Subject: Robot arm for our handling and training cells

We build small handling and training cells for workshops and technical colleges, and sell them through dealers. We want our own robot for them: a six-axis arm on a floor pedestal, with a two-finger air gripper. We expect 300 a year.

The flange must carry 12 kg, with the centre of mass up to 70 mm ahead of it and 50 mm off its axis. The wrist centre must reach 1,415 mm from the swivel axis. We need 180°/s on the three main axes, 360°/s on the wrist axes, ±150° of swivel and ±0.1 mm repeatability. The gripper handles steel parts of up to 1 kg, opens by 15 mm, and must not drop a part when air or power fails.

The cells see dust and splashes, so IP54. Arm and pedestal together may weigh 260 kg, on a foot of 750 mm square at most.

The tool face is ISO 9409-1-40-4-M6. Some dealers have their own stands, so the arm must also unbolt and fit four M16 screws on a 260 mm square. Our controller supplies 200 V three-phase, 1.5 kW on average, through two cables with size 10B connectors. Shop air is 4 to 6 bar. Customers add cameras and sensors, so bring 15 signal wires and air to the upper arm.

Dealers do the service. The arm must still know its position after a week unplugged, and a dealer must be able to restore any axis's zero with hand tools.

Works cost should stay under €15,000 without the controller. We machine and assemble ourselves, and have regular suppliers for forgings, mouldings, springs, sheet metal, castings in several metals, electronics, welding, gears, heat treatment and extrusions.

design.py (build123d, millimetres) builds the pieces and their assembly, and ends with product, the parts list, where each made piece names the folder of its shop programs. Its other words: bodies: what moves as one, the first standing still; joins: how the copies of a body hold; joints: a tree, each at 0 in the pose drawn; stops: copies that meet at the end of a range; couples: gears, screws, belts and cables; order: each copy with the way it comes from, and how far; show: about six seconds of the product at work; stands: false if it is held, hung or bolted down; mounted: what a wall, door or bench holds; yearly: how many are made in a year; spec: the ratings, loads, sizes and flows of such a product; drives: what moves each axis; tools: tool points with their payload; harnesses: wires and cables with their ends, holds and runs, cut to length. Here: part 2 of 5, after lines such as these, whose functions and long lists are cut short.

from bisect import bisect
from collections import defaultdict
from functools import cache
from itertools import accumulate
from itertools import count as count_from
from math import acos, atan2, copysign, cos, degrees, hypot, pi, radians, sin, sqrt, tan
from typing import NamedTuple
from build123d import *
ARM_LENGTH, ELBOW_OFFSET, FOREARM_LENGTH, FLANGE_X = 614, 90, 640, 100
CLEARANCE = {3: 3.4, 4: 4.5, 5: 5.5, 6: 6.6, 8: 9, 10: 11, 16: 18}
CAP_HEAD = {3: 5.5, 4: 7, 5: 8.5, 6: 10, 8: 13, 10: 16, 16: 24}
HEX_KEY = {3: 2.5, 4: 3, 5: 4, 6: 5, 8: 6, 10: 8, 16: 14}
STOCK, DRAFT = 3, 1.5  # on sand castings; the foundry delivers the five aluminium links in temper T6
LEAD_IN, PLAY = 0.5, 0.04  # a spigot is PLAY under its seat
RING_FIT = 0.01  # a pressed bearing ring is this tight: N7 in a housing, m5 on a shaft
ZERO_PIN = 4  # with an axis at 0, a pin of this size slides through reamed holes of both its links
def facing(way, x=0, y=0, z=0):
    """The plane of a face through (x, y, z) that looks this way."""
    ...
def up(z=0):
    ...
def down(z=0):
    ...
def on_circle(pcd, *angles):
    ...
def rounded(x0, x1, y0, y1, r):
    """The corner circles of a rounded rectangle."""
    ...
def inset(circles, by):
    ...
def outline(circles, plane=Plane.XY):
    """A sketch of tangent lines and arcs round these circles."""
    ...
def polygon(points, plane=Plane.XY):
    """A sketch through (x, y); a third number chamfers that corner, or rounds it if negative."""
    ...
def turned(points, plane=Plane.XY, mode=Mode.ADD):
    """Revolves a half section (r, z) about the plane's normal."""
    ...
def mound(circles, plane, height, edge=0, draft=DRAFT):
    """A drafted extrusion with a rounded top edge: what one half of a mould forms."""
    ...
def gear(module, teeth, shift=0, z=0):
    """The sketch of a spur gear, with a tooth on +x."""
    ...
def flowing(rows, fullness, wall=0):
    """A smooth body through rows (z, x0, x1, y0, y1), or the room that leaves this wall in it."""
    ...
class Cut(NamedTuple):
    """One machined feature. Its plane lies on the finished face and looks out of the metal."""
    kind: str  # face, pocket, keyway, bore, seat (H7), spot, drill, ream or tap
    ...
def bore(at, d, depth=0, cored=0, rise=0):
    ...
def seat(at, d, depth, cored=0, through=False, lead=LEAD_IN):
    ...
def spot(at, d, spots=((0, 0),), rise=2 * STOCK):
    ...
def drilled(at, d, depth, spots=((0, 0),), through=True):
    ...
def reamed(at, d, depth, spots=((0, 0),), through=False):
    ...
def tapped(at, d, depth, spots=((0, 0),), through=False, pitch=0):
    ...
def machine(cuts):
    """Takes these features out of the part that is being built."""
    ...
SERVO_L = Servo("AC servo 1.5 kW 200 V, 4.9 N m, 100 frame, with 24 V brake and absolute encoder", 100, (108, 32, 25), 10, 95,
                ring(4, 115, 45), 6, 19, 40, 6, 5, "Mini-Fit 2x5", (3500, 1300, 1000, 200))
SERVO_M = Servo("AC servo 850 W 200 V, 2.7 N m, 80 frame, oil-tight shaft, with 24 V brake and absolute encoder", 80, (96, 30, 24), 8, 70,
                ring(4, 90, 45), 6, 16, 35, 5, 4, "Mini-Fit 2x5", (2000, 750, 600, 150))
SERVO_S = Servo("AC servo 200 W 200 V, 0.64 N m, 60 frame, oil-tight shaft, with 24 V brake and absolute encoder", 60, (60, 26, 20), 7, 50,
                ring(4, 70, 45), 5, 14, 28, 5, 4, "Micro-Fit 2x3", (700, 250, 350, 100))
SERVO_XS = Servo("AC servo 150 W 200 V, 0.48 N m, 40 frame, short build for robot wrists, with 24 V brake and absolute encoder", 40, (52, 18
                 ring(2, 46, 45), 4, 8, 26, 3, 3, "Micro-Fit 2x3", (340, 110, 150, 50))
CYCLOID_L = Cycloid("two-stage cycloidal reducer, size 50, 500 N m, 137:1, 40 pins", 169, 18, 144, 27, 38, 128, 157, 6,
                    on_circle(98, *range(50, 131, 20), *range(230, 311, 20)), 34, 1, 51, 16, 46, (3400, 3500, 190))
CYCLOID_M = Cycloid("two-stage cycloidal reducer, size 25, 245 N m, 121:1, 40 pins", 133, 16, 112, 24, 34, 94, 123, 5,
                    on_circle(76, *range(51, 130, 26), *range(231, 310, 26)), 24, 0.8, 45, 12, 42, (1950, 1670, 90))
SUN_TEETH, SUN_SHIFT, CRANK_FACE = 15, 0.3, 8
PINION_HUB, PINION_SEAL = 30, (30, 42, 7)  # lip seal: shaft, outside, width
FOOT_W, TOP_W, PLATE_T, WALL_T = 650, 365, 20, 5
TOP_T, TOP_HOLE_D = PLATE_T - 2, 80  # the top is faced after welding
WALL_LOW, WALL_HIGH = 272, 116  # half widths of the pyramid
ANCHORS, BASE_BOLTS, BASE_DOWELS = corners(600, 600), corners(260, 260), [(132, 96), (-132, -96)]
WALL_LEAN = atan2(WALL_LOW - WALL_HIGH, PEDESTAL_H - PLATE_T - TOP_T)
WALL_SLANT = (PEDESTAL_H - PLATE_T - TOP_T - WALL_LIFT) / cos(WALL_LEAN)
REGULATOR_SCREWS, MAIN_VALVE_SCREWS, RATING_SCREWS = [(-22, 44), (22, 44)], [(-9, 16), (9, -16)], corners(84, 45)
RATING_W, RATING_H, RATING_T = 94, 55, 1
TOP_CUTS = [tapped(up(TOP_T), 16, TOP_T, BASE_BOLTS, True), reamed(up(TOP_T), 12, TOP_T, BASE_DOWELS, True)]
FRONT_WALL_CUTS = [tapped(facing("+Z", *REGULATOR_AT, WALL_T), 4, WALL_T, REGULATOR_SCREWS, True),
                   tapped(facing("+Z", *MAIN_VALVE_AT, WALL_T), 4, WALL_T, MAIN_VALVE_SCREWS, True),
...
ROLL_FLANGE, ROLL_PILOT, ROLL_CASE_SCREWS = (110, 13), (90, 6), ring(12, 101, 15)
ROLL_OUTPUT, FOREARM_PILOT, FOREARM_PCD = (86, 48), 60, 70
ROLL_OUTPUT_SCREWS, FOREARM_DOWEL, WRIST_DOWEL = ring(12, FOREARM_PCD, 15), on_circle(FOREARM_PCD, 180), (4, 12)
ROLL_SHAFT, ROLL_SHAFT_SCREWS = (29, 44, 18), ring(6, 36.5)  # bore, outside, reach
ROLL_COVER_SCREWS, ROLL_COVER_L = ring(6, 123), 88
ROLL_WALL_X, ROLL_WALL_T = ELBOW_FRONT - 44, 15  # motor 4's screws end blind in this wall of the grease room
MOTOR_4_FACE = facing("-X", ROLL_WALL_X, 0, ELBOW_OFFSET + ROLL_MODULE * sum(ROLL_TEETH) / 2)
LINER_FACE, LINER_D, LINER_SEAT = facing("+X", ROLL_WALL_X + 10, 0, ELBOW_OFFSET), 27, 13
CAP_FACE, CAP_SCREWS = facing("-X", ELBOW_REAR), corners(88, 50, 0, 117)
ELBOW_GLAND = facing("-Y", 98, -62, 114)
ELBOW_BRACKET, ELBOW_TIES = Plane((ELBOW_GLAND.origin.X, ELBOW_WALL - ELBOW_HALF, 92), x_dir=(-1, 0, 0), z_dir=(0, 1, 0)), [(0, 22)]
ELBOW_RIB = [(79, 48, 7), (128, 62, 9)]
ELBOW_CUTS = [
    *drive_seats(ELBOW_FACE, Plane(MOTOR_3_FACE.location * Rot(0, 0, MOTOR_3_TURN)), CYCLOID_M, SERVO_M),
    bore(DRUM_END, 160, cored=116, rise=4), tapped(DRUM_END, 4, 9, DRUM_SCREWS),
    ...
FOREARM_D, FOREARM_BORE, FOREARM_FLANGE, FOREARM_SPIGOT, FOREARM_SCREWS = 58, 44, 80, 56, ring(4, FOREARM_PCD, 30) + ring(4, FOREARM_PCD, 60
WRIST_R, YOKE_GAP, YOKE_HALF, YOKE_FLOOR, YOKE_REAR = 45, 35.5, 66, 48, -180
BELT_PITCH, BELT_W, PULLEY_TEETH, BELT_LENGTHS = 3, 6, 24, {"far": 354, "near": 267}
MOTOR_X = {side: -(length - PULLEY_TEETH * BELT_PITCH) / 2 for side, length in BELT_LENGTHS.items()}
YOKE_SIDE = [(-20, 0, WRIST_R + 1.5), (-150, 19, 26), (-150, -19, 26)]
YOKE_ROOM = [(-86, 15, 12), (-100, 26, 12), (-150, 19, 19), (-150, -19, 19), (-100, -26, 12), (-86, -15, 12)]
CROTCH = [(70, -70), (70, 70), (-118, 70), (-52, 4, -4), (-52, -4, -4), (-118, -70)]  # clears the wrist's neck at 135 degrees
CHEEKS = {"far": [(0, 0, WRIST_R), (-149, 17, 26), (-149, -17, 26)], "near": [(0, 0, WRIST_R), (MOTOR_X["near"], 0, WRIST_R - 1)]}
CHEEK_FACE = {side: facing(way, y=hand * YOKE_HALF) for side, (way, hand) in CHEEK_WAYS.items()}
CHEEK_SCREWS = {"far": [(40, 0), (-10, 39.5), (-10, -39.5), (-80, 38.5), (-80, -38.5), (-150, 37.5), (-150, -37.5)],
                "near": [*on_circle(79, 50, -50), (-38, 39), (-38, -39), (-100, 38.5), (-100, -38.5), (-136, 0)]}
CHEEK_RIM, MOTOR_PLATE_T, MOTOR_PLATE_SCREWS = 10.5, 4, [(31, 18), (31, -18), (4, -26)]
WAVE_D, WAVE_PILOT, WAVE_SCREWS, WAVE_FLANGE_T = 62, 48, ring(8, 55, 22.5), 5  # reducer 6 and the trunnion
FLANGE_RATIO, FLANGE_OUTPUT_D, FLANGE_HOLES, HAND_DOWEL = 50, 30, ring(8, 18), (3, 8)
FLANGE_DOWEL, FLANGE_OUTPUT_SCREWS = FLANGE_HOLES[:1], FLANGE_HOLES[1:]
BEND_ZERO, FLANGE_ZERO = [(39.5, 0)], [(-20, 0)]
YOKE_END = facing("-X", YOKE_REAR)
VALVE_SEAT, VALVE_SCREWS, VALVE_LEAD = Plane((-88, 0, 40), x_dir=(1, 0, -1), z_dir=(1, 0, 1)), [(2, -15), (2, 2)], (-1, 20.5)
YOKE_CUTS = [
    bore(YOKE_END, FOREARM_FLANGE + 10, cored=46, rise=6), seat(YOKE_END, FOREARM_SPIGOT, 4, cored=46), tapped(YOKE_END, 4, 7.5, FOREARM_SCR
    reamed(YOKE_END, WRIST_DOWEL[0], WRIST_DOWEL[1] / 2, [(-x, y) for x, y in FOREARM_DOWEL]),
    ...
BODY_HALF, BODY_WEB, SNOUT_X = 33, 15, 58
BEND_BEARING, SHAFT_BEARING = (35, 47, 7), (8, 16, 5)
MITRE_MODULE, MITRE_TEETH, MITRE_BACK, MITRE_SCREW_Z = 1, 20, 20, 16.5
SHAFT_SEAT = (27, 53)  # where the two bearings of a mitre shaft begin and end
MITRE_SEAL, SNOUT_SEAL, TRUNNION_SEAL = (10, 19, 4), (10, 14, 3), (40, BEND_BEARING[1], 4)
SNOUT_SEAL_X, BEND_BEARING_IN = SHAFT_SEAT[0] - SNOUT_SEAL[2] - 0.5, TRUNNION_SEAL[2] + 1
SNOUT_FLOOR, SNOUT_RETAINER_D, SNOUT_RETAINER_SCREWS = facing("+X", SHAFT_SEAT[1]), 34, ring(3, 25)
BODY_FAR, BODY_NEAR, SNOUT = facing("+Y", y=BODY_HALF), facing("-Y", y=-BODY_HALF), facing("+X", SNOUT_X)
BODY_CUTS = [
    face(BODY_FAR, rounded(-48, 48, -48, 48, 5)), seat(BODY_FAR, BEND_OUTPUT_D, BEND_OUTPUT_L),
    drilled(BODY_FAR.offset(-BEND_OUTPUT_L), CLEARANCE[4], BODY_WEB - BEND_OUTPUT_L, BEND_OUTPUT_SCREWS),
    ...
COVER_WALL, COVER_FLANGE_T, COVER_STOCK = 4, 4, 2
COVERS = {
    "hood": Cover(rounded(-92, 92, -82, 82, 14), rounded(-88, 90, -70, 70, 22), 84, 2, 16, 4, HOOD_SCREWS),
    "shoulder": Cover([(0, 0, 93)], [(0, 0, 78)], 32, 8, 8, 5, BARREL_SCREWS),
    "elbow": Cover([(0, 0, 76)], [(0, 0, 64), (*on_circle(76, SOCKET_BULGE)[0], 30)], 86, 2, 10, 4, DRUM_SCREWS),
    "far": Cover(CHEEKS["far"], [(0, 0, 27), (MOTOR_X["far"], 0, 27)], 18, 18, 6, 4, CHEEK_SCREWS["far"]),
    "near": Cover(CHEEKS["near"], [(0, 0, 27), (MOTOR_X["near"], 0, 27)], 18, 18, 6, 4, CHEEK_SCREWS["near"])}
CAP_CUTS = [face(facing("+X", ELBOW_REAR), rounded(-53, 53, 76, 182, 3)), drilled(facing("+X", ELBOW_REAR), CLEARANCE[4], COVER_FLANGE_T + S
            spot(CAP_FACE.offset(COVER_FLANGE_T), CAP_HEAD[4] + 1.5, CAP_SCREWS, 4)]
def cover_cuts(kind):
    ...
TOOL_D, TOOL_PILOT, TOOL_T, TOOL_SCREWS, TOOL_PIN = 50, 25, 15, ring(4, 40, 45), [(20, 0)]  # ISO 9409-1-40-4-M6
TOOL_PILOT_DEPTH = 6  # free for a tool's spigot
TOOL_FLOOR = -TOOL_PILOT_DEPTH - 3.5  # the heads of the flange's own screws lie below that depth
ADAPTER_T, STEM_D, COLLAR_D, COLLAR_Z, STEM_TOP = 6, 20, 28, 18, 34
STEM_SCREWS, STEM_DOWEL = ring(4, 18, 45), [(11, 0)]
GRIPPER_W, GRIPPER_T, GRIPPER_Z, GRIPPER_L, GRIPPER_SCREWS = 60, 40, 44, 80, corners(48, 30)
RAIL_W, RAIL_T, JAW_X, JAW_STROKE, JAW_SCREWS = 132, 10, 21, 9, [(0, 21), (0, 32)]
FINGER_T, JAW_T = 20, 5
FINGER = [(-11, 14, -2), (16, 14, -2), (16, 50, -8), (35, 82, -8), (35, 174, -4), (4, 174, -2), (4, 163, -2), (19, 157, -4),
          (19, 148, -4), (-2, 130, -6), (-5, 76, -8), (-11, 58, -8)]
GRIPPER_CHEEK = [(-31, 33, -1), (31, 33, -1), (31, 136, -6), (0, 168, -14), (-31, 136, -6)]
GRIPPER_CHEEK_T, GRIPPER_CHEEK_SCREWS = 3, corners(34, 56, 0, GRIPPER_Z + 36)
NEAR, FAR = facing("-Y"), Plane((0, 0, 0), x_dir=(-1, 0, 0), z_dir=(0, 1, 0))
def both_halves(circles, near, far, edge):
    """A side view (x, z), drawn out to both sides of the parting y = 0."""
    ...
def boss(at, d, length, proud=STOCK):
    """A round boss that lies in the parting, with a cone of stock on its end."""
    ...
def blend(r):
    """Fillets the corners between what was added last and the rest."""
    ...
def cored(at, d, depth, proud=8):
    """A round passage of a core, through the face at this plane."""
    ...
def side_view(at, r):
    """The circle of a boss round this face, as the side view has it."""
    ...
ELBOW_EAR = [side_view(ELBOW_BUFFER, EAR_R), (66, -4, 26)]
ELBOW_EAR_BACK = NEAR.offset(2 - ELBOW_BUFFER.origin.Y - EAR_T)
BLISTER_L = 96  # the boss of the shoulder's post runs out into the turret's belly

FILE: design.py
@cache
def turret_outside():
    with BuildPart() as body:
        add(both_halves(TURRET_SIDE, TURRET_NEAR, TURRET_FAR, 9))
        add(both_halves(TURRET_BROW, TURRET_NEAR + 1, TURRET_FAR + 6, 7))
        blend(4)
        add(both_halves([side_view(SHOULDER_FACE, SPIGOT_R + 3)], STOCK - SHOULDER_FACE.origin.Y, 0, 0))
        add(both_halves([side_view(SHOULDER_FACE, BARREL_R - 2)], 0, BARREL_END.origin.Y + STOCK, 0))
        turned([(0, SWIVEL_Z - 6), (NECK_R, SWIVEL_Z - 2), (NECK_R, 282, -6), (60, 296), (0, 298)])
        blend(4)
        add(both_halves(rounded(-128, -40, 248, 280, 10), 48, 48, 6))  # under motor 1
        add(both_halves([side_view(TURRET_GLAND, 28)], STOCK - TURRET_GLAND.origin.Y, 0, 0))
        blend(2)
        for bead in TURRET_BEADS:
            add(mound(bead, NEAR.offset(TURRET_NEAR - 2), 5.5, 2, 20))
        turned([(0, -BLISTER_L), (2, -BLISTER_L), (EAR_R, -EAR_T, -60), (EAR_R, 2, -1.5), (0, 2)], SHOULDER_BUFFER)
        add(both_halves([side_view(SWIVEL_OUTLET, 17), (-22, 244, 17)], NECK_R + 6, 0, 5))
        add(facing("+X") * flowing([(r, -half, half, z0, z1) for r, half, z0, z1 in DOG_ROWS], (4, 4)))
    return body.part


@cache
def turret_room():
    with BuildPart() as room:
        extrude(outline(TURRET_ROOM, facing("-Y", y=TURRET_FAR - TURRET_WALL)), TURRET_NEAR + TURRET_FAR - 2 * TURRET_WALL)
        fillet(room.edges().filter_by(Axis.Y, reverse=True), 5)
        extrude(outline([(0, 0, 90)], MOTOR_2_FACE.offset(STOCK)), -40, mode=Mode.SUBTRACT)  # the wall that carries drive 2
        extrude(outline([(0, 0, EAR_R)], SHOULDER_BUFFER), -EAR_T, mode=Mode.SUBTRACT)
        cored(BARREL_END, 152, 20)
        cored(SHOULDER_FACE, CYCLOID_L.body_d - 2 * STOCK, CYCLOID_L.back)
        cored(SHOULDER_FACE, 30, 55)
        extrude(outline(rounded(-80, 88, -66, 70, 14), DECK.offset(-20)), 28)
        turned([(0, SWIVEL_Z - 12), (77, SWIVEL_Z - 12), (77, SWIVEL_Z + 17), (67, SWIVEL_Z + 17), (67, GEAR_BEARING_Z - STOCK, -3),
                (31, GEAR_BEARING_Z - STOCK), (31, 290), (0, 290)])
    return room.part


def make_turret():
    with BuildPart() as turret:
        add(turret_outside())
        add(turret_room(), mode=Mode.SUBTRACT)
        machine(TURRET_CUTS)
    return turret.part


@cache
def arm_outside():
    with BuildPart() as body:
        add(flowing(ARM_ROWS, ARM_FULLNESS))
        for z, r, outer, inner in ((0, HUB_R, HUB_OUT, HUB_IN), (ARM_LENGTH, HEAD_R, HEAD_OUT, HEAD_IN)):
            turned([(0, outer - 4), (r, outer, -6), (r, inner, -4), (0, inner + 4)], facing("+Y", z=z))
        for lugs, top in ((SHOULDER_LUGS, SHOULDER_LUG_TOP), (ELBOW_LUGS, ELBOW_LUG_TOP)):
            xs, zs, _ = zip(*lug_places(*lugs[0]))
            add(mound(rounded(LUG_H - top, LUG_H + LUG_EAR_T - top, min(zs) - 16, max(zs) + 16, 8), facing("-X"), 8 - min(xs), 4))
            for lug in lugs:
                extrude(outline(lug_places(*lug), NEAR.offset(-top)), LUG_H + 10)
        extrude(outline([(ELBOW_ZERO[0], ARM_LENGTH + ELBOW_ZERO[1], 10)], NEAR.offset(-ELBOW_LUG_TOP)), LUG_H + 10)  # for the zero pin
    return body.part


@cache
def arm_room():
    with BuildPart() as scoops:
        add(mound([(x, -z, r + 1) for x, z, r in reversed(HUB_SCOOP)], facing("+Y", y=-220), 218 + HUB_WEB, 4))
        add(mound([(x, -z, r + 2) for x, z, r in reversed(HEAD_SCOOP)], facing("+Y", y=-195), 193 + HEAD_WEB, 4))
        for plug, pad, web in ((HUB_PLUG, HUB_PAD, HUB_WEB), (HEAD_PLUG, [side_view(HEAD_PLUG, 26)], HEAD_WEB)):
            add(mound(pad, facing("-Y", y=web), web - plug.origin.Y + 2, 4, 6), mode=Mode.SUBTRACT)
        for angle in HUB_RIBS:
            add(mound([(*on_circle(d, angle)[0], 4.5) for d in (128, 184)], facing("-Y", y=HUB_WEB), 16, 2, 4), mode=Mode.SUBTRACT)
    with BuildPart() as room:
        add(flowing(ARM_ROWS[1:-1], ARM_CORE_FULLNESS, ARM_WALL))
        for wall, depth in ((HUB_WALL, 220), (HEAD_WALL, -HEAD_WEB - 3)):  # the hubs' walls close the tunnel
            extrude(outline(wall, NEAR), depth, mode=Mode.SUBTRACT)
        add(scoops.part)
        for at, reducer in ((HUB_FACE, CYCLOID_L), (HEAD_FACE, CYCLOID_M)):
            turned([(0, 5), (reducer.flange_d / 2 + 3, 5, -4), (reducer.flange_d / 2 + 4, 44), (0, 44)], at)
    return room.part


def make_lower_arm():
    with BuildPart() as arm:
        add(arm_outside())
        add(arm_room(), mode=Mode.SUBTRACT)
        machine(ARM_CUTS)
    return arm.part


def gabled(half, z0, z1, r):
    """The corner circles (y, z) of a rounded section whose top and bottom are drafted from the parting y = 0."""
    ridge, (a, b, c, d) = (half - r) * tan(radians(DRAFT)), rounded(-half, half, z0, z1, r)
    return [a, (0, z1 - r + ridge, r), b, c, (0, z0 + r - ridge, r), d]


def hoop(circles, x0, x1, rear=0, front=0):
    """A section (y, z) between two faces that are drafted from the parting y = 0, with their edges rounded."""
    with BuildPart() as body:
        extrude(outline(circles, facing("+X", x0 - STOCK)), x1 - x0 + 2 * STOCK)
        for x, hand, r in ((x0, -1, rear), (x1, 1, front)):
            split(bisect_by=Plane((x, 0, 0), z_dir=(hand, tan(radians(DRAFT)), 0)), keep=Keep.BOTTOM)
            if r:
                fillet(body.faces().sort_by(Axis.X, reverse=hand > 0)[0].edges(), r)
        split(bisect_by=FAR)
        mirror(about=FAR)
    return body.part


@cache
def elbow_outside():
    proud = ELBOW_HALF + 2 + STOCK
    with BuildPart() as body:
        extrude(outline(ROLL_BARREL, facing("+X", ELBOW_FRONT - 14)), -110)
        turned([(0, -52), (56, -52), (NOSE_D / 2, -24, -30), (NOSE_D / 2, 3.5), (0, 6)], ROLL_FACE)
        add(both_halves(MOTOR_BOX, MOTOR_BOX_HALF, MOTOR_BOX_HALF, 14))
        add(both_halves(ELBOW_SIDE, ELBOW_HALF, ELBOW_HALF, 20))
        add(mound([(0, 0, 33)], ELBOW_GLAND.offset(-26), 26 + STOCK, draft=16))
        add(both_halves(ELBOW_BACK, 80, 80, 0), mode=Mode.INTERSECT)
        add(both_halves([(0, 0, DRUM_R)], proud, proud, 0))
        add(hoop(CAP_RIM, ELBOW_REAR - 5, ELBOW_REAR + 12, front=3))
        add(mound(ELBOW_EAR, ELBOW_EAR_BACK, EAR_T, 2))
        add(mound(ELBOW_RIB, NEAR.offset(ELBOW_HALF - 2), 5, 1.5, 30))
        add(both_halves(rounded(79, 117, 39, 108, 8), 0, proud, 0))
        add(both_halves([(*ELBOW_ZERO, 9), (-48, -44, 16)], ELBOW_HALF, 0, 3))  # for the zero pin
    return body.part


@cache
def elbow_room():
    wall = ROLL_WALL_X - STOCK - ELBOW_REAR
    with BuildPart() as room:
        extrude(outline(ELBOW_ROOM, NEAR), ELBOW_HALF - ELBOW_WALL, both=True)
        fillet(room.edges().filter_by(Axis.Y, reverse=True), 7)
        extrude(outline([(0, 0, 70)], MOTOR_3_FACE.offset(STOCK)), -40, mode=Mode.SUBTRACT)  # the wall that carries drive 3
        for at in CAP_SCREWS:
            extrude(outline([(*at, 6)], CAP_FACE), -13, mode=Mode.SUBTRACT)
        cored(DRUM_END, 124, DRUM_END.origin.Y - MOTOR_3_FACE.origin.Y - STOCK)
        cored(ELBOW_FACE, CYCLOID_M.body_d - 2 * STOCK, CYCLOID_M.back)
        cored(ELBOW_FACE, 30, 50)
        extrude(outline(MOTOR_WAY, CAP_FACE.offset(-wall)), wall + 8)
        cored(ELBOW_GLAND.offset(-13), GLAND_THREAD + 3, 30, 0)
        floor = ROLL_WALL_X + ROLL_WALL_T - ELBOW_FRONT  # dished for the heads of the wheel's screws
        turned([(0, floor - 3), (24, floor - 3), (30, floor), (50, floor, -5), (50, -15, -4), (41, -14), (41, 4), (64, 4), (64, 26), (0, 26)], ROLL_FACE)
        cored(MOTOR_4_FACE, 43, 28)
    return room.part


def make_elbow_housing():
    with BuildPart() as housing:
        add(elbow_outside())
        add(elbow_room(), mode=Mode.SUBTRACT)
        machine(ELBOW_CUTS)
    return housing.part


@cache
def cap_outside():
    with BuildPart() as body:
        add(hoop(CAP_RIM, ELBOW_REAR - COVER_FLANGE_T - 3, ELBOW_REAR + STOCK, rear=2))
        add(hoop(gabled(36.5, CAP_FLOOR + 1, 172, 13), 0, ELBOW_REAR))
        add(hoop(gabled(39, CAP_FLOOR - 1, 176, 16), CAP_END, CAP_STEP, 12, 1.5))
    return body.part


@cache
def cap_room():
    with BuildPart() as room:
        extrude(outline(rounded(-32, 32, CAP_FLOOR + 1 + CAP_WALL, 172 - CAP_WALL, 9), facing("+X", CAP_END + CAP_WALL + 1)), ELBOW_REAR - CAP_END)
        fillet(room.faces().sort_by(Axis.X)[0].edges(), 7)
    return room.part


def make_roll_motor_cap():
    with BuildPart() as cap:
        add(cap_outside())
        add(cap_room(), mode=Mode.SUBTRACT)
        machine(CAP_CUTS)
    return cap.part


@cache
def yoke_outside():
    with BuildPart() as body:
        add(both_halves(YOKE_SIDE, 54, 54, 12))
        add(both_halves(inset(CHEEKS["near"], -1.8), YOKE_HALF + STOCK, 0, 0))
        add(both_halves(inset(CHEEKS["far"], -1.8), 0, YOKE_HALF + STOCK, 0))
        boss(YOKE_END, FOREARM_FLANGE + 2, 30)
    return body.part


@cache
def yoke_room():
    with BuildPart() as room:
        extrude(outline(YOKE_ROOM, NEAR), YOKE_FLOOR - 7, both=True)
        fillet(room.edges().filter_by(Axis.Y, reverse=True), 3)
        turned([(0, -32), (35, -32), (35, -15, -6), (25, -6), (25, 8), (0, 8)], YOKE_END)
        for side, at in CHEEK_FACE.items():
            extrude(outline(rounded(MOTOR_X[side] - 17, MOTOR_X[side] + 17, -18, 24, 6), at.offset(-30)), 38)
    return room.part


@cache
def yoke_fork():
    with BuildPart() as gap:
        extrude(polygon(CROTCH, NEAR), YOKE_GAP, both=True)
    return gap.part


def make_wrist_housing():
    with BuildPart() as housing:
        add(yoke_outside())
        add([yoke_room(), yoke_fork()], mode=Mode.SUBTRACT)
        machine(YOKE_CUTS)
    return housing.part


@cache
def wrist_body_outside():
    with BuildPart() as body:
        add(both_halves([(0, 0, WRIST_R + 0.5)], BODY_HALF + 2, BODY_HALF + 2, 0))
        boss(SNOUT, WAVE_D + 2, SNOUT_X - 10)
        blend(2)
    return body.part


def wrist_body_room():
    with BuildPart() as room:
        cored(BODY_NEAR, 38, 2 * BODY_HALF - BODY_WEB - STOCK)
    return room.part


def make_wrist_body():
    with BuildPart() as body:
        add(wrist_body_outside())
        add(wrist_body_room(), mode=Mode.SUBTRACT)
        machine(BODY_CUTS)
    return body.part


@cache
def cover_outside(kind):
    cover, parting = COVERS[kind], up(-COVER_STOCK)
    with BuildPart() as casting:
        add(mound(cover.flange, parting, COVER_STOCK + COVER_FLANGE_T + 1.5, 2, 2))
        add(mound(cover.cup, parting, COVER_STOCK + cover.height, cover.edge, cover.draft))
        blend(2)
    return casting.part


def cover_room(kind):
    cover = COVERS[kind]
    return mound(inset(cover.cup, COVER_WALL), up(-COVER_STOCK), COVER_STOCK + cover.height - COVER_WALL, max(cover.edge - COVER_WALL, 3), cover.draft)


def cover(kind):
    with BuildPart() as part:
        add(cover_outside(kind))
        add(cover_room(kind), mode=Mode.SUBTRACT)
        machine(cover_cuts(kind))
    return part.part


def make_turret_hood():
    return cover("hood")


def make_shoulder_motor_cover():
    return cover("shoulder")


def make_elbow_motor_cover():
    return cover("elbow")


def make_bend_belt_cover():
    return cover("far")


def make_flange_belt_cover():
    return cover("near")


# ---------------------------------------------------------------- plate and sheet
def holes(d, spots):
    return [[(x, y, d / 2)] for x, y in spots]


def moved(spots, by):
    return [(x + by[0], y + by[1]) for x, y in spots]


def centred(width, height, r, at=(0, 0)):
    return rounded(at[0] - width / 2, at[0] + width / 2, at[1] - height / 2, at[1] + height / 2, r)


class Plate(NamedTuple):
    """A flat piece: its outline and openings as cut, and what is machined after."""
    thickness: float
    edge: list
    openings: list = ()
    cuts: list = ()


def plate(flat):
    with BuildPart() as part:
        with BuildSketch():
            add(outline(flat.edge))
            for opening in flat.openings:
                add(outline(opening), mode=Mode.SUBTRACT)
        extrude(amount=flat.thickness)
        machine(flat.cuts)
    return part.part


def cheek_gasket(side):
    return Plate(GASKET_T, CHEEKS[side], [inset(CHEEKS[side], CHEEK_RIM), *holes(CLEARANCE[4], CHEEK_SCREWS[side])])


BATTERY_COVER_T, RIM_T, END_WASHER_D = 3, 1.5, 12
FOOT_PLATE = Plate(PLATE_T, centred(FOOT_W, FOOT_W, 8), [*holes(20, ANCHORS), [(0, 0, 200)]])
TOP_PLATE = Plate(TOP_T, centred(TOP_W, TOP_W, 3), holes(TOP_HOLE_D, [(0, 0)]), TOP_CUTS)
RATING_PLATE = Plate(RATING_T, centred(RATING_W, RATING_H, 3), holes(CLEARANCE[3], RATING_SCREWS))
FLOOR_PLATE = Plate(SHEET_T, [(0, 0, FLOOR_D / 2 - 0.5)], holes(CLEARANCE[4], FLOOR_SCREWS),
                    [tapped(BASE_BRACKET.offset(SHEET_T - FLOOR_Z), 4, SHEET_T, BRACKET_SCREWS, True)])
CONNECTOR_PLATE = Plate(
    SHEET_T, centred(BOX_W, BOX_H, 6),
    [*holes(CLEARANCE[5], BOX_SCREWS), *(centred(35, 66, 2, at) for at in MAIN_SOCKETS), *holes(20, [USER_SOCKET_AT]),
     *holes(16.4, [AIR_INLET_AT]), centred(*BATTERY_WINDOW, 2, BATTERY_COVER_AT)],
    [tapped(up(SHEET_T), 4, SHEET_T, [*(p for at in MAIN_SOCKETS for p in moved(MAIN_SOCKET_SCREWS, at)), STRAP_ON_PLATE,
                                      *moved(EARTH_BAR_SCREWS, EARTH_BAR_AT), *moved(BATTERY_COVER_SCREWS, BATTERY_COVER_AT)], True),
     tapped(up(SHEET_T), 3, SHEET_T, moved(USER_SOCKET_SCREWS, USER_SOCKET_AT), True)])
CONNECTOR_GASKET = Plate(GASKET_T, centred(BOX_W, BOX_H, 6), [BOX_WINDOW, *holes(CLEARANCE[5], BOX_SCREWS)])
BATTERY_COVER = Plate(BATTERY_COVER_T, centred(41, 134, 4), holes(CLEARANCE[4], BATTERY_COVER_SCREWS),
                      [drilled(up(BATTERY_COVER_T), 4.2, BATTERY_COVER_T, moved(BOARD_SCREWS, BOARD_AT)),
                       tapped(up(BATTERY_COVER_T), 3, BATTERY_COVER_T, moved(HOLDER_SCREWS, HOLDER_AT), True)])
BATTERY_GASKET = Plate(GASKET_T, BATTERY_COVER.edge, [centred(*BATTERY_WINDOW, 2), *BATTERY_COVER.openings])
TURRET_LID = Plate(LID_T, centred(94, 82, 7), holes(CLEARANCE[4], LID_SCREWS))
MOTOR_PLATE = Plate(MOTOR_PLATE_T, [(33, 19, 5), (-15, 17, 6), (-15, -17, 6), (4, -25, 7.3), (33, -19, 5)],
                    [[(0, 0, SERVO_XS.pilot / 2 + 0.1)], *([(x + 1, y, 2.25), (x - 1, y, 2.25)] for x, y in MOTOR_PLATE_SCREWS)],
                    [tapped(up(MOTOR_PLATE_T), SERVO_XS.screw, MOTOR_PLATE_T, SERVO_XS.spots, True)])  # the slots set the belt's tension
VALVE_GASKET = Plate(GASKET_T, rounded(-8, 13, -34, 34, 2), [*holes(CLEARANCE[3], VALVE_SCREWS), *holes(8, [VALVE_LEAD])])
BEARING_RETAINER = Plate(RIM_T, [(0, 0, WAVE_D / 2)], [[(0, 0, 6.5)], *holes(CLEARANCE[3], WAVE_SCREWS)])
PULLEY_RIM = Plate(RIM_T, [(0, 0, 13.5)], holes(3.2, [(0, 0)]))

SNOUT_RETAINER = Plate(RIM_T, [(0, 0, SNOUT_RETAINER_D / 2)], [BEARING_RETAINER.openings[0], *holes(CLEARANCE[3], SNOUT_RETAINER_SCREWS)])
END_WASHER = Plate(RIM_T, [(0, 0, END_WASHER_D / 2)], PULLEY_RIM.openings)
BOARD = Plate(BOARD_T, centred(BOARD_W, BOARD_H, 2), holes(3.2, BOARD_SCREWS))


def make_pedestal_foot():
    return plate(FOOT_PLATE)


def make_pedestal_top():
    return plate(TOP_PLATE)


def make_pedestal_wall(cuts=()):
    """Each wall laps the edge of its right-hand neighbour."""
    lap = WALL_T / cos(WALL_LEAN)
    with BuildPart() as wall:
        extrude(polygon([(lap - WALL_LOW, 0), (WALL_LOW, 0), (WALL_HIGH, WALL_SLANT), (lap - WALL_HIGH, WALL_SLANT)]), WALL_T)
        machine(cuts)
    return wall.part


def make_pedestal_front():
    return make_pedestal_wall(FRONT_WALL_CUTS)


def make_rating_plate():
    return plate(RATING_PLATE)


def make_floor_plate():
    return plate(FLOOR_PLATE)


def make_connector_plate():
    return plate(CONNECTOR_PLATE)


def make_connector_gasket():
    return plate(CONNECTOR_GASKET)


def make_battery_cover():
    return plate(BATTERY_COVER)


def make_battery_gasket():
    return plate(BATTERY_GASKET)


def make_battery_board():
    return plate(BOARD)


def make_turret_lid():
    return plate(TURRET_LID)


def make_motor_plate():
    return plate(MOTOR_PLATE)


def make_bearing_retainer():
    return plate(BEARING_RETAINER)


def make_snout_retainer():
    return plate(SNOUT_RETAINER)


def make_end_washer():
    return plate(END_WASHER)


def make_pulley_rim():
    return plate(PULLEY_RIM)


def make_valve_gasket():
    return plate(VALVE_GASKET)


def make_bend_cover_gasket():
    return plate(cheek_gasket("far"))


def make_flange_cover_gasket():
    return plate(cheek_gasket("near"))


def upright(ties):
    """The corners (x, z) of a bracket's upright above its bend; a flag reaches out to a tie that lies beside it."""
    (x, z), half = ties[0], BRACKET_W / 2
    flag = [(x - half, z - TIE_MARGIN, -4), (-half, z - TIE_MARGIN, -4)] if x else []
    return [(half, z + TIE_MARGIN, -4), (x - half, z + TIE_MARGIN, -4), *flag]


def tie_slots(ties):
    return [[(x + side, z + 3, 1.5), (x + side, z - 3, 1.5)] for x, z in ties for side in (-6, 6)]


def bracket(ties, cuts=()):
    """Its foot has clearance holes, or these tapped ones."""
    t, half = BRACKET_T, BRACKET_W / 2
    with BuildPart() as part:
        extrude(polygon([(-BRACKET_FOOT, 0), (0, 0, -2 * t), (0, 3 * t), (-t, 3 * t), (-t, t, -t), (-BRACKET_FOOT, t)], Plane.YZ), half, both=True)
        extrude(polygon([(-half, 3 * t), (half, 3 * t), *upright(ties)], NEAR), t)
        for slot in tie_slots(ties):
            extrude(outline(slot, NEAR), t, mode=Mode.SUBTRACT)
        machine(cuts or [drilled(up(t), CLEARANCE[4], t, BRACKET_SCREWS)])
    return part.part


def make_cable_bracket():
    return bracket(BASE_TIES)


def make_turret_bracket():
    return bracket(TURRET_TIES)


ELBOW_BRACKET_CUTS = [tapped(up(BRACKET_T), 4, BRACKET_T, BRACKET_SCREWS, True)]


def make_elbow_bracket():
    return bracket(ELBOW_TIES, ELBOW_BRACKET_CUTS)


FINGER_CUTS = [drilled(up(FINGER_T), 5.1, FINGER_T, JAW_SCREWS)]


def make_finger():
    with BuildPart() as finger:
        extrude(polygon(FINGER), FINGER_T)
        machine(FINGER_CUTS)
    return finger.part


def make_gripper_cheek():
    with BuildPart() as cheek:
        extrude(polygon(GRIPPER_CHEEK), GRIPPER_CHEEK_T)
        with Locations(*GRIPPER_CHEEK_SCREWS):
            Hole(CLEARANCE[3] / 2)
    return cheek.part


def clamp_half(top, height, boss_height):
    """A web between two screw bosses, down from this level, with its half of the ribbed bore."""
    r, (wide, high), reach = CLAMP_BORE / 2, CLAMP_RIB, CLAMP_SCREWS[1][0]
    add(mound([(reach, 0, HOLDER_T / 2), (-reach, 0, HOLDER_T / 2)], down(top), height, draft=MOULD_DRAFT))
    for x, y in CLAMP_SCREWS:
        add(mound([(x, y, 4)], down(top), boss_height, draft=MOULD_DRAFT))
    half = [(r - high, wide / 4), (r, 3 * wide / 4), (r, HOLDER_T), (0, HOLDER_T)]
    turned([*((u, -v) for u, v in half[::-1]), *half], facing("-Y", z=-HOLDER_DROP), Mode.SUBTRACT)


def make_conduit_holder():
    """Dips through the lower arm's wall, and ends in the outer half of the conduit's clamp; the air tube has an eye."""
    height, hole = HOLDER_DROP - CLAMP_GAP / 2, CLEARANCE[3] / 2
    with BuildPart() as holder:
        add(mound(centred(74, 22, 10.5), up(), HOLDER_FLANGE_T, 2))
        clamp_half(0, height, height)
        extrude(outline([(*HOSE_EYE, (HOSE_D + HOLDER_PLAY) / 2)], NEAR), HOLDER_T, both=True, mode=Mode.SUBTRACT)
        with Locations(*HOLDER_EARS):
            Hole(CLEARANCE[4] / 2)
        for x, y in CLAMP_SCREWS:
            turned([(0, -height), (hole + 0.35, -height), (hole, CLAMP_SCREW_Z), (3.2, CLAMP_SCREW_Z), (3.3, HOLDER_FLANGE_T), (0, HOLDER_FLANGE_T)],
                   facing("+Z", x, y), Mode.SUBTRACT)
    return holder.part


CLAMP_FACE, CLAMP_H, CLAMP_HOLE_L = -HOLDER_DROP - CLAMP_GAP / 2, 19, 7


def make_conduit_clamp():
    with BuildPart() as clamp:
        clamp_half(CLAMP_FACE, CLAMP_H, 9)
        with Locations(up(CLAMP_FACE)), Locations(*CLAMP_SCREWS):
            CounterBoreHole(CLEARANCE[3] / 2, INSERT_D / 2, INSERT_L + 0.5, CLAMP_HOLE_L)
    return clamp.part


GRIPPER_PLATE_Z, STEM_SCREW_Z = STEM_TOP - 2, GRIPPER_Z - 5.5
GRIPPER_PLATE_CUTS = [
    seat(down(GRIPPER_PLATE_Z), COLLAR_D, 2), reamed(up(GRIPPER_Z), HAND_DOWEL[0], GRIPPER_Z - STEM_TOP, STEM_DOWEL, True),
    spot(up(STEM_SCREW_Z), 10, STEM_SCREWS, GRIPPER_Z - STEM_SCREW_Z), drilled(up(STEM_SCREW_Z), CLEARANCE[5], 5, STEM_SCREWS),
    drilled(up(GRIPPER_Z), CLEARANCE[4], GRIPPER_Z - GRIPPER_PLATE_Z, GRIPPER_SCREWS)]


def make_gripper_plate():
    with BuildPart() as part:
        with BuildSketch(up(GRIPPER_PLATE_Z)):
            Rectangle(GRIPPER_W, GRIPPER_T)
        extrude(amount=GRIPPER_Z - GRIPPER_PLATE_Z)
        machine(GRIPPER_PLATE_CUTS)
    return part.part


# ---------------------------------------------------------------- turned pieces
class Round(NamedTuple):
    """A turned piece: its outside and its bore as (r, z, edge), both from the low end up, and what is machined after."""
    outside: list
    inside: list = ()
    cuts: list = ()

    def half_section(self):
        return [*self.outside, *(self.inside or [(0, self.outside[0][1]), (0, self.outside[-1][1])])[::-1]]


class Teeth(NamedTuple):
    module: float
    count: int
    shift: float
    z0: float
    z1: float

    @property
    def tip(self):
        return self.module * (self.count / 2 + 1 + self.shift)


def spigot(d):
    """The radius of a spigot that slips into a seat of this diameter."""
    return (d - PLAY) / 2


def round_part(shape):
    with BuildPart() as part:
        turned(shape.half_section())
        machine(shape.cuts)
    return part.part


def cut_teeth(teeth):
    with BuildSketch(up(teeth.z0)) as gaps:
        Circle(teeth.tip + 1)
        add(gear(*teeth[:3]), mode=Mode.SUBTRACT)
    extrude(gaps.sketch, teeth.z1 - teeth.z0, mode=Mode.SUBTRACT)


def block(x0, x1, y0, y1, z0, z1, mode=Mode.ADD):
    with Locations((x0, y0, z0)):
        Box(x1 - x0, y1 - y0, z1 - z0, align=Align.MIN, mode=mode)


def keyway_reach(motor):
    """From the axis to the floor of a hub's keyway, DIN 6885."""
    return motor.shaft_d / 2 + motor.key / 2 - 0.2


SHOULDER_L, KEY_END = 5, 27  # on every input shaft, from its mounting face
UNDERCUT = (KEY_END + 1, KEY_END + 6)  # where the keyway of a blind bore runs out
HUB = PINION_HUB / 2
SWIVEL_PINION_TEETH, ROLL_PINION_TEETH = Teeth(SWIVEL_MODULE, SWIVEL_TEETH[0], 0, 29, 45), Teeth(ROLL_MODULE, ROLL_TEETH[0], 0, 17, 29)
CENTRE_GEAR_TEETH, ROLL_WHEEL_TEETH = Teeth(SWIVEL_MODULE, SWIVEL_TEETH[1], 0, GEAR_Z, GEAR_Z + GEAR_FACE), Teeth(ROLL_MODULE, ROLL_TEETH[1], 0, -26, -15)
PINION_SET_SCREW = facing("-X", -HUB, 0, 11)


def short_pinion(motor, teeth):
    bore_r = motor.shaft_d / 2
    return Round([(HUB, SHOULDER_L, 0.5), (HUB, teeth.z0), (teeth.tip, teeth.z0, 0.5), (teeth.tip, teeth.z1, 0.5)],
                 [(bore_r, SHOULDER_L, 0.5), (bore_r, teeth.z1, 0.5)], [tapped(PINION_SET_SCREW, 5, HUB - bore_r + 1, through=True)])


def sun_teeth(reducer):
    end = reducer.motor_gap + reducer.face - 2
    return Teeth(reducer.module, SUN_TEETH, SUN_SHIFT, end - CRANK_FACE - 3, end)


def long_pinion(motor, reducer):
    """Keyed to the motor; its stem reaches through the reducer to the crank gears."""
    teeth, bore_r, hole = sun_teeth(reducer), motor.shaft_d / 2, CLEARANCE[motor.end_screw] / 2
    stem, hub_end, relief = teeth.tip - 2.3 * teeth.module, motor.shaft_l + 8, keyway_reach(motor) + 0.5
    return Round([(HUB, SHOULDER_L, 0.3), (HUB, hub_end, 1.5), (stem, hub_end, -1), (stem, teeth.z0), (teeth.tip, teeth.z0), (teeth.tip, teeth.z1, 0.5)],
                 [(bore_r, SHOULDER_L, 0.5), (bore_r, UNDERCUT[0]), (relief, UNDERCUT[0]), (relief, UNDERCUT[1]), (bore_r, UNDERCUT[1]),
                  (bore_r, hub_end - 6), (hole, hub_end - 6), (hole, teeth.z1)])


def keyway_end(shape):
    """A through bore is broached right through, a blind one is slotted into its undercut."""
    return shape.inside[1][1] if len(shape.inside) == 2 else UNDERCUT[0] + 2


def pinion(shape, motor, teeth):
    with BuildPart() as part:
        turned(shape.half_section())
        cut_teeth(teeth)
        block(0, keyway_reach(motor), -motor.key / 2, motor.key / 2, SHOULDER_L, keyway_end(shape), Mode.SUBTRACT)
        machine(shape.cuts)
    return part.part


def make_swivel_pinion():
    return pinion(short_pinion(SERVO_M, SWIVEL_PINION_TEETH), SERVO_M, SWIVEL_PINION_TEETH)


def make_roll_pinion():
    return pinion(short_pinion(SERVO_S, ROLL_PINION_TEETH), SERVO_S, ROLL_PINION_TEETH)


def make_shoulder_pinion():
    return pinion(long_pinion(SERVO_L, CYCLOID_L), SERVO_L, sun_teeth(CYCLOID_L))


def make_elbow_pinion():
    return pinion(long_pinion(SERVO_M, CYCLOID_M), SERVO_M, sun_teeth(CYCLOID_M))


GEAR_TOP, GEAR_JOURNAL = GEAR_BEARING_Z + GEAR_BEARING[2], (GEAR_BEARING[0] + RING_FIT) / 2
CENTRE_GEAR = Round(
    [(CENTRE_GEAR_TEETH.tip, GEAR_Z, 0.5), (CENTRE_GEAR_TEETH.tip, CENTRE_GEAR_TEETH.z1, 0.5), (34.5, CENTRE_GEAR_TEETH.z1), (34.5, GEAR_BEARING_Z),
     (GEAR_JOURNAL, GEAR_BEARING_Z), (GEAR_JOURNAL, GEAR_TOP, 0.5)],
    [(SLEEVE_D / 2, GEAR_Z, 0.5), (SLEEVE_D / 2, SLEEVE_TOP), (SLEEVE_BORE / 2, SLEEVE_TOP), (SLEEVE_BORE / 2, GEAR_TOP, 0.5)],
    [drilled(up(CENTRE_GEAR_TEETH.z1), CLEARANCE[4], CENTRE_GEAR_TEETH.z1 - SLEEVE_TOP, SLEEVE_SCREWS)])
ROLL_WHEEL = Round(
    [(ROLL_WHEEL_TEETH.tip, ROLL_WHEEL_TEETH.z0, 0.5), (ROLL_WHEEL_TEETH.tip, ROLL_WHEEL_TEETH.z1, 0.5)],
    [(ROLL_SHAFT[0] / 2, ROLL_WHEEL_TEETH.z0, 0.3), (ROLL_SHAFT[0] / 2, -ROLL_SHAFT[2]), (ROLL_SHAFT[1] / 2, -ROLL_SHAFT[2]), (ROLL_SHAFT[1] / 2, ROLL_WHEEL_TEETH.z1, 0.5)],
    [drilled(down(ROLL_WHEEL_TEETH.z0), CLEARANCE[3], 8, ROLL_SHAFT_SCREWS)])


def wheel(shape, teeth):
    with BuildPart() as part:
        turned(shape.half_section())
        machine(shape.cuts)
        cut_teeth(teeth)
    return part.part


def make_centre_gear():
    return wheel(CENTRE_GEAR, CENTRE_GEAR_TEETH)


def make_roll_wheel():
    return wheel(ROLL_WHEEL, ROLL_WHEEL_TEETH)


TUBE_Z, TUBE_TOP, LINER_T, LINER_L, LINER_BORE = DECK_UNDER_Z - 5, MOTOR_1_Z + 3, 3, 98, 19
BUSH_T, BUSH_BORE, BUSH_SLIT, LINER_BUSH_D, LINER_SEAL = 10, 8.5, 1, 22, (LINER_D, 47, 7)
CABLE_TUBE = Round([(37, TUBE_Z, 0.5), (37, DECK_UNDER_Z), (spigot(TUBE_D), DECK_UNDER_Z), (spigot(TUBE_D), TUBE_TOP, 1)],
                   [(TUBE_BORE / 2, TUBE_Z, -3), (TUBE_BORE / 2, TUBE_TOP, -1)], [drilled(down(TUBE_Z), CLEARANCE[4], 5, TUBE_SCREWS)])
LINER_BUSH_Z = 1 + BUSH_T - LINER_SEAT
LINER_FIT = 0.05  # pressed into the grease room's aluminium wall, and still tight when that is warm
LINER_R, LINER_TRACK_R = (LINER_D + LINER_FIT) / 2, LINER_D / 2  # the forearm's lip seal runs on its ground end
ROLL_LINER = Round([(LINER_R, -LINER_SEAT, 0.5), (LINER_R, 0), (15, 0), (15, LINER_T), (LINER_TRACK_R, LINER_T), (LINER_TRACK_R, LINER_L, 1.5)],
                   [(LINER_BUSH_D / 2, -LINER_SEAT, 1), (LINER_BUSH_D / 2, LINER_BUSH_Z), (LINER_BORE / 2, LINER_BUSH_Z), (LINER_BORE / 2, LINER_L, 1)])
POST_R = (POST_D + POST_FIT) / 2
BUFFER_POST = Round([(POST_R, -POST_SEAT, 1), (POST_R, BUFFER_H), (PIN_LIP_D / 2, BUFFER_H), (PIN_LIP_D / 2, BUFFER_H + POST_LIP, 0.5)])  # its lip keeps the sleeve on
PIN_R = (PIN_D + POST_FIT) / 2
STOP_PIN = Round([(PIN_R, -PIN_SEAT, 1), (PIN_R, SWIVEL_BUFFER_H), (PIN_LIP_D / 2, SWIVEL_BUFFER_H), (PIN_LIP_D / 2, SWIVEL_BUFFER_H + POST_LIP, 0.5)])
NOSE_L, ROLL_ZERO_Z = 23, 63
ROLL_COVER = Round([(NOSE_D / 2, 0, 0.5), (NOSE_D / 2, NOSE_L, 1), (52, NOSE_L, -4), (52, ROLL_COVER_L, -3)],
                   [(ROLL_FLANGE[0] / 2, 0, 0.5), (ROLL_FLANGE[0] / 2, 18), (45, 18), (45, ROLL_COVER_L, 0.5)],
                   [drilled(down(), CLEARANCE[4], NOSE_L, ROLL_COVER_SCREWS), reamed(facing("+X", 52, 0, ROLL_ZERO_Z), ZERO_PIN, 8, through=True)])
FOREARM_ROOT, FOREARM_END, FOREARM_STOCK = ROLL_COVER_L - 8, FOREARM_LENGTH + YOKE_REAR - ELBOW_FRONT, 2
FOREARM_HUB, FOREARM_FLANGE_T, BUSH_D, BUSH_Z, LINER_SEAL_Z = 88, 8, 48, FOREARM_END - 15, ROLL_OUTPUT[1] + 4 + LINER_SEAL[2]
FOREARM = Round(
    [(FOREARM_HUB / 2, ROLL_OUTPUT[1], 0.5), (FOREARM_HUB / 2, FOREARM_ROOT), (FOREARM_D / 2, FOREARM_ROOT, -2), (FOREARM_D / 2, FOREARM_END - FOREARM_FLANGE_T, -2),
     (FOREARM_FLANGE / 2, FOREARM_END - FOREARM_FLANGE_T), (FOREARM_FLANGE / 2, FOREARM_END, 0.5), (spigot(FOREARM_SPIGOT), FOREARM_END),
     (spigot(FOREARM_SPIGOT), FOREARM_END + 3.5, 0.5)],
    [(FOREARM_PILOT / 2, ROLL_OUTPUT[1], 0.5), (FOREARM_PILOT / 2, ROLL_OUTPUT[1] + 4), (LINER_SEAL[1] / 2, ROLL_OUTPUT[1] + 4, 0.5), (LINER_SEAL[1] / 2, LINER_SEAL_Z),
     (FOREARM_BORE / 2, LINER_SEAL_Z), (FOREARM_BORE / 2, BUSH_Z), (BUSH_D / 2, BUSH_Z), (BUSH_D / 2, FOREARM_END + 3.5, 1)],
    [drilled(down(ROLL_OUTPUT[1]), CLEARANCE[4], FOREARM_ROOT - ROLL_OUTPUT[1], ROLL_OUTPUT_SCREWS),
     reamed(down(ROLL_OUTPUT[1]), WRIST_DOWEL[0], WRIST_DOWEL[1] / 2, FOREARM_DOWEL), bore(facing("+X", FOREARM_HUB / 2, 0, ROLL_ZERO_Z), ZERO_PIN, 8),
     drilled(up(FOREARM_END), CLEARANCE[4], FOREARM_FLANGE_T, FOREARM_SCREWS),
     drilled(up(FOREARM_END), 6, FOREARM_FLANGE_T, ROLL_OUTPUT_SCREWS),  # a straight driver passes these to the root's screws
     reamed(up(FOREARM_END), WRIST_DOWEL[0], FOREARM_FLANGE_T, FOREARM_DOWEL, True)])
JOURNAL_Z, JOURNAL_R, JOURNAL_FLOAT = BODY_HALF - BEND_BEARING_IN - YOKE_FLOOR, BEND_BEARING[0] / 2 - 0.01, 0.3  # reducer 5 locates the wrist; this bearing floats
TRUNNION_NOSE = MITRE_BACK + 0.5 - YOKE_FLOOR
MITRE_SEAL_Z, TRACK_R = TRUNNION_NOSE + MITRE_SEAL[2], TRUNNION_SEAL[0] / 2
TRUNNION = Round(
    [(JOURNAL_R, TRUNNION_NOSE, 0.5), (JOURNAL_R, JOURNAL_Z + JOURNAL_FLOAT), (19, JOURNAL_Z + JOURNAL_FLOAT), (TRACK_R, JOURNAL_Z + 2),
     (TRACK_R, -13), (spigot(WAVE_PILOT), -13, 0.5), (spigot(WAVE_PILOT), 0), (WAVE_D / 2, 0), (WAVE_D / 2, WAVE_FLANGE_T, 0.3)],
    [(MITRE_SEAL[1] / 2, TRUNNION_NOSE, 0.3), (MITRE_SEAL[1] / 2, MITRE_SEAL_Z), (6.5, MITRE_SEAL_Z),
     (6.5, SHAFT_SEAT[0] - YOKE_FLOOR), (SHAFT_BEARING[1] / 2, SHAFT_SEAT[0] - YOKE_FLOOR), (SHAFT_BEARING[1] / 2, WAVE_FLANGE_T, 0.3)],
    [drilled(up(WAVE_FLANGE_T), CLEARANCE[3], WAVE_FLANGE_T, WAVE_SCREWS)])


class Key(NamedTuple):
    """A square parallel key, DIN 6885 A, on the +x side of its shaft."""
    size: float
    length: float
    floor: float  # of the shaft's keyway, from the axis
    z: float  # of its middle

    def ends(self):
        return [(0, hand * (self.length - self.size) / 2, self.size / 2) for hand in (1, -1)]

    def seat(self):
        return facing("+X", self.floor, 0, self.z)

    def keyway(self):
        return Cut("keyway", self.seat(), self.size, circles=inset(self.ends(), 0.01), rise=self.size)  # P9


# The shaft key has the size of the wrist motors' keys, so that one pulley fits all four shafts
MITRE_KEY, SHAFT_KEY = Key(2, 8, 1.8, 15), Key(SERVO_XS.key, 14, 2.2, 64)
SHAFT_END, MITRE_JOURNAL, SLIP_R = YOKE_FLOOR + SERVO_XS.shaft_l, (SHAFT_BEARING[0] + RING_FIT) / 2, (SHAFT_BEARING[0] - RING_FIT) / 2  # m5 and g6
SPACER_ENDS = (SHAFT_SEAT[0] + SHAFT_BEARING[2], SHAFT_SEAT[1] - SHAFT_BEARING[2])
MITRE_SHAFT = Round([(2.99, 10, 0.3), (2.99, MITRE_BACK), (MITRE_SEAL[0] / 2, MITRE_BACK, 0.5), (MITRE_SEAL[0] / 2, SHAFT_SEAT[0]),
                     (MITRE_JOURNAL, SHAFT_SEAT[0]), (MITRE_JOURNAL, SPACER_ENDS[0]), (SLIP_R, SPACER_ENDS[0]), (SLIP_R, SHAFT_END, 0.3)],
                    cuts=[tapped(up(SHAFT_END), 3, 8), MITRE_KEY.keyway(), SHAFT_KEY.keyway()])
# The two spacers are equally long, so the end screw clamps the inner rings and no ball
BEARING_SPACER, INNER_SPACER = (Round(*([(r, z) for z in SPACER_ENDS] for r in radii)) for radii in ((7.95, 6.5), (5.25, 4.05)))
PULLEY_R = PULLEY_TEETH * BELT_PITCH / (2 * pi) - 0.38
PULLEY_TOP = SERVO_XS.shaft_l + 0.5
PULLEY_FACE, GROOVE_R, GROOVE_DEPTH, TIP_R, TIP_ANGLE = PULLEY_TOP - BELT_W - 1, 0.9, 1.25, 0.3, 6.5  # HTD 3M, ISO 13050
PULLEY = Round([(5.25, SHOULDER_L), (5.25, 7), (8, 7, 0.3), (8, PULLEY_FACE - RIM_T), (13.5, PULLEY_FACE - RIM_T), (13.5, PULLEY_FACE), (PULLEY_R, PULLEY_FACE),
                (PULLEY_R, PULLEY_TOP)], [(4, SHOULDER_L), (4, PULLEY_TOP)])
PULLEY_PROFILE = [(*on_circle(2 * r, 360 * k / PULLEY_TEETH + turn)[0], size) for k in range(PULLEY_TEETH) for r, turn, size in (
    (PULLEY_R - TIP_R, -TIP_ANGLE, TIP_R), (PULLEY_R - GROOVE_DEPTH + GROOVE_R, 0, -GROOVE_R), (PULLEY_R - TIP_R, TIP_ANGLE, TIP_R))]
TOOL_FLANGE = Round([(TOOL_D / 2, -TOOL_T, 0.5), (TOOL_D / 2, 0, 0.5)],
                    [(FLANGE_OUTPUT_D / 2, -TOOL_T, 0.3), (FLANGE_OUTPUT_D / 2, 2 - TOOL_T), (4, 2 - TOOL_T), (4, TOOL_FLOOR), (TOOL_PILOT / 2, TOOL_FLOOR),
                     (TOOL_PILOT / 2, 0, 0.5)],
                    [tapped(up(), 6, TOOL_T, TOOL_SCREWS, True), reamed(up(), 6, 6, TOOL_PIN), drilled(up(TOOL_FLOOR), CLEARANCE[3], 4, FLANGE_OUTPUT_SCREWS),
                     reamed(up(TOOL_FLOOR), HAND_DOWEL[0], 4, FLANGE_DOWEL, True), reamed(up(), ZERO_PIN, TOOL_T, FLANGE_ZERO, True)])
ADAPTER = Round([(spigot(TOOL_PILOT), 0.5 - TOOL_PILOT_DEPTH, 0.5), (spigot(TOOL_PILOT), 0), (TOOL_D / 2, 0), (TOOL_D / 2, ADAPTER_T), (STEM_D / 2, ADAPTER_T, -3),
                 (STEM_D / 2, COLLAR_Z, -3), (spigot(COLLAR_D), COLLAR_Z), (spigot(COLLAR_D), STEM_TOP, 0.5)],
                cuts=[drilled(down(), CLEARANCE[6], ADAPTER_T, TOOL_SCREWS), reamed(down(), 6, ADAPTER_T, TOOL_PIN, True),
                      drilled(down(), CLEARANCE[ZERO_PIN], ADAPTER_T, FLANGE_ZERO),
                      tapped(up(STEM_TOP), 5, 9, STEM_SCREWS), reamed(up(STEM_TOP), HAND_DOWEL[0], HAND_DOWEL[1] / 2, STEM_DOWEL)])


def make_cable_tube():
    return round_part(CABLE_TUBE)


def make_roll_liner():
    return round_part(ROLL_LINER)


def make_buffer_post():
    return round_part(BUFFER_POST)


def make_stop_pin():
    return round_part(STOP_PIN)


def make_roll_cover():
    return round_part(ROLL_COVER)


def forearm_casting():
    with BuildPart() as casting:
        root, tube, flange = (d / 2 + FOREARM_STOCK for d in (FOREARM_HUB, FOREARM_D, FOREARM_FLANGE))
        turned([(0, ROLL_OUTPUT[1] - 6), (root, ROLL_OUTPUT[1] - 2, -2), (root, FOREARM_ROOT + 2, -2), (tube, FOREARM_ROOT + STOCK, -3),
                (tube, FOREARM_END - FOREARM_FLANGE_T - STOCK, -3), (flange, FOREARM_END - FOREARM_FLANGE_T - 2, -2), (flange, FOREARM_END + 5.5, -2),
                (0, FOREARM_END + 9.5)])
    return casting.part


def make_forearm_tube():
    return round_part(FOREARM)


def slit_bush(seat_d):
    """Opens at its slit to go round the harness, and grips it once it is pushed into its seat."""
    with BuildPart() as bush:
        with BuildSketch():
            Circle(seat_d / 2 + 0.3)
            Circle(BUSH_BORE / 2, mode=Mode.SUBTRACT)
            Rectangle(seat_d, BUSH_SLIT, align=(Align.MIN, Align.CENTER), mode=Mode.SUBTRACT)
        extrude(amount=BUSH_T)
    return bush.part


def make_cable_bush():
    return slit_bush(BUSH_D)


def make_liner_bush():
    return slit_bush(LINER_BUSH_D)


def make_trunnion():
    return round_part(TRUNNION)


def make_bearing_spacer():
    return round_part(BEARING_SPACER)


def make_inner_spacer():
    return round_part(INNER_SPACER)


def make_tool_flange():
    return round_part(TOOL_FLANGE)


def make_gripper_adapter():
    return round_part(ADAPTER)


def make_mitre_shaft():
    return round_part(MITRE_SHAFT)


def make_pulley():
    """For a belt of the 3M profile."""
    with BuildPart() as pulley:
        turned(PULLEY.half_section())
        with BuildSketch(up(PULLEY_FACE)):
            Circle(PULLEY_R + 1)
            add(outline(PULLEY_PROFILE), mode=Mode.SUBTRACT)
        extrude(amount=PULLEY_TOP - PULLEY_FACE, mode=Mode.SUBTRACT)
        block(0, keyway_reach(SERVO_XS), -SERVO_XS.key / 2, SERVO_XS.key / 2, SHOULDER_L, PULLEY_TOP, Mode.SUBTRACT)
    return pulley.part


# ================================================================ bought pieces
def revolved(points, cuts=()):
    with BuildPart() as part:
        turned(points)
        machine(cuts)
    return part.part


def hexagon(across, z0, z1, mode=Mode.ADD):
    with BuildSketch(up(z0)) as sketch:
        RegularPolygon(across / 2, 6, major_radius=False)
    extrude(sketch.sketch, z1 - z0, mode=mode)


def make_screw(standard, d, length):
    r, head = d / 2, CAP_HEAD[d] / 2
    top, key, crown = {"ISO4762": (d, HEX_KEY[d], [(head, 0), (head, d, 0.1 * d), (0, d)]),
                       "ISO7380": (0.55 * d, 0.6 * d, [(0.95 * d, 0), (0.95 * d, 0.1 * d), (0.75 * d, 0.38 * d), (0.42 * d, 0.55 * d), (0, 0.55 * d)]),
                       "ISO4026": (0, d / 2, [(0, 0)])}[standard]
    with BuildPart() as screw:
        turned([(0, -length), (r, -length, min(0.12 * d, 0.6)), (r, 0), *crown])
        hexagon(key, top - 0.45 * d, top, Mode.SUBTRACT)
    return screw.part


ANCHOR_L, WASHER_T = 80, 3  # resin anchors, 125 deep in the floor; only what stands out of it is drawn


def make_anchor_stud():
    return revolved([(0, -ANCHOR_L), (8, -ANCHOR_L, 0.6), (8, 0), (0, 0)])


def make_nut(height):
    with BuildPart() as nut:
        hexagon(24, 0, height)
        turned([(8, 0), (14, 0, 1.8), (14, height, 1.8), (8, height)], mode=Mode.INTERSECT)
    return nut.part


def make_dome_nut():
    with BuildPart() as nut:
        hexagon(7, 0, 3.2)
        turned([(0, 0), (3.3, 0), (3.3, 8, -3.2), (0, 8)])
        turned([(0, 0), (2, 0), (2, 4.8), (0, 4.8)], mode=Mode.SUBTRACT)
    return nut.part


def make_washer(bore, outside, thickness):
    return revolved([(bore / 2, 0), (outside / 2, 0), (outside / 2, thickness), (bore / 2, thickness)])


def make_key(key):
    with BuildPart() as part:
        extrude(outline(key.ends()), key.size)
    return part.part


def make_standoff():
    return revolved([(1.5, 0), (2.1, 0), (2.1, STANDOFF_L), (1.5, STANDOFF_L)])


def make_insert():
    return revolved([(1.5, -INSERT_L), (INSERT_D / 2, -INSERT_L), (INSERT_D / 2, 0), (1.5, 0)])


def make_dowel(d, length):
    edge = min(d / 10, 0.6)
    return revolved([(0, 0), (d / 2, 0, edge), (d / 2, length, edge), (0, length)])


def make_diamond_pin(d, length):
    """A round shank that is pressed in, and a sliding head that is relieved to two lands on its y axis."""
    shank, edge = (d + RING_FIT) / 2, d / 10
    with BuildPart() as pin:
        turned([(0, 0), (shank, 0, edge), (shank, length / 2), (spigot(d), length / 2), (spigot(d), length, edge), (0, length)])
        for hand in (1, -1):
            relief = [(0, -0.65), (1, -0.65), (1, 0.65), (0, 0.65), (0.42, 0)]
            extrude(polygon([(hand * x * d, hand * y * d) for x, y in relief], up(length / 2)), length / 2, mode=Mode.SUBTRACT)
    return pin.part


def ball_row(bore, outside, width, gap=0):
    """The inner ring's outside, from below; the balls of a large bearing are drawn as a collar on it that runs in the outer ring."""
    r, ball = bore / 2 + 0.16 * (outside - bore) + gap, 0.2 * (outside - bore)
    low, high = (width - ball) / 2 - gap, (width + ball) / 2 + gap
    collar = [(r, low), (r + ball, low), (r + ball, high), (r, high)] if bore > SHAFT_BEARING[0] else []
    return [(r, 0), *collar, (r, width)]


def make_inner_ring(bore, outside, width):
    return revolved([(bore / 2, 0, 0.2), *ball_row(bore, outside, width), (bore / 2, width, 0.2)])


def make_outer_ring(bore, outside, width):
    return revolved([(outside / 2, 0, 0.3), (outside / 2, width, 0.3), *ball_row(bore, outside, width, GAP)[::-1]])
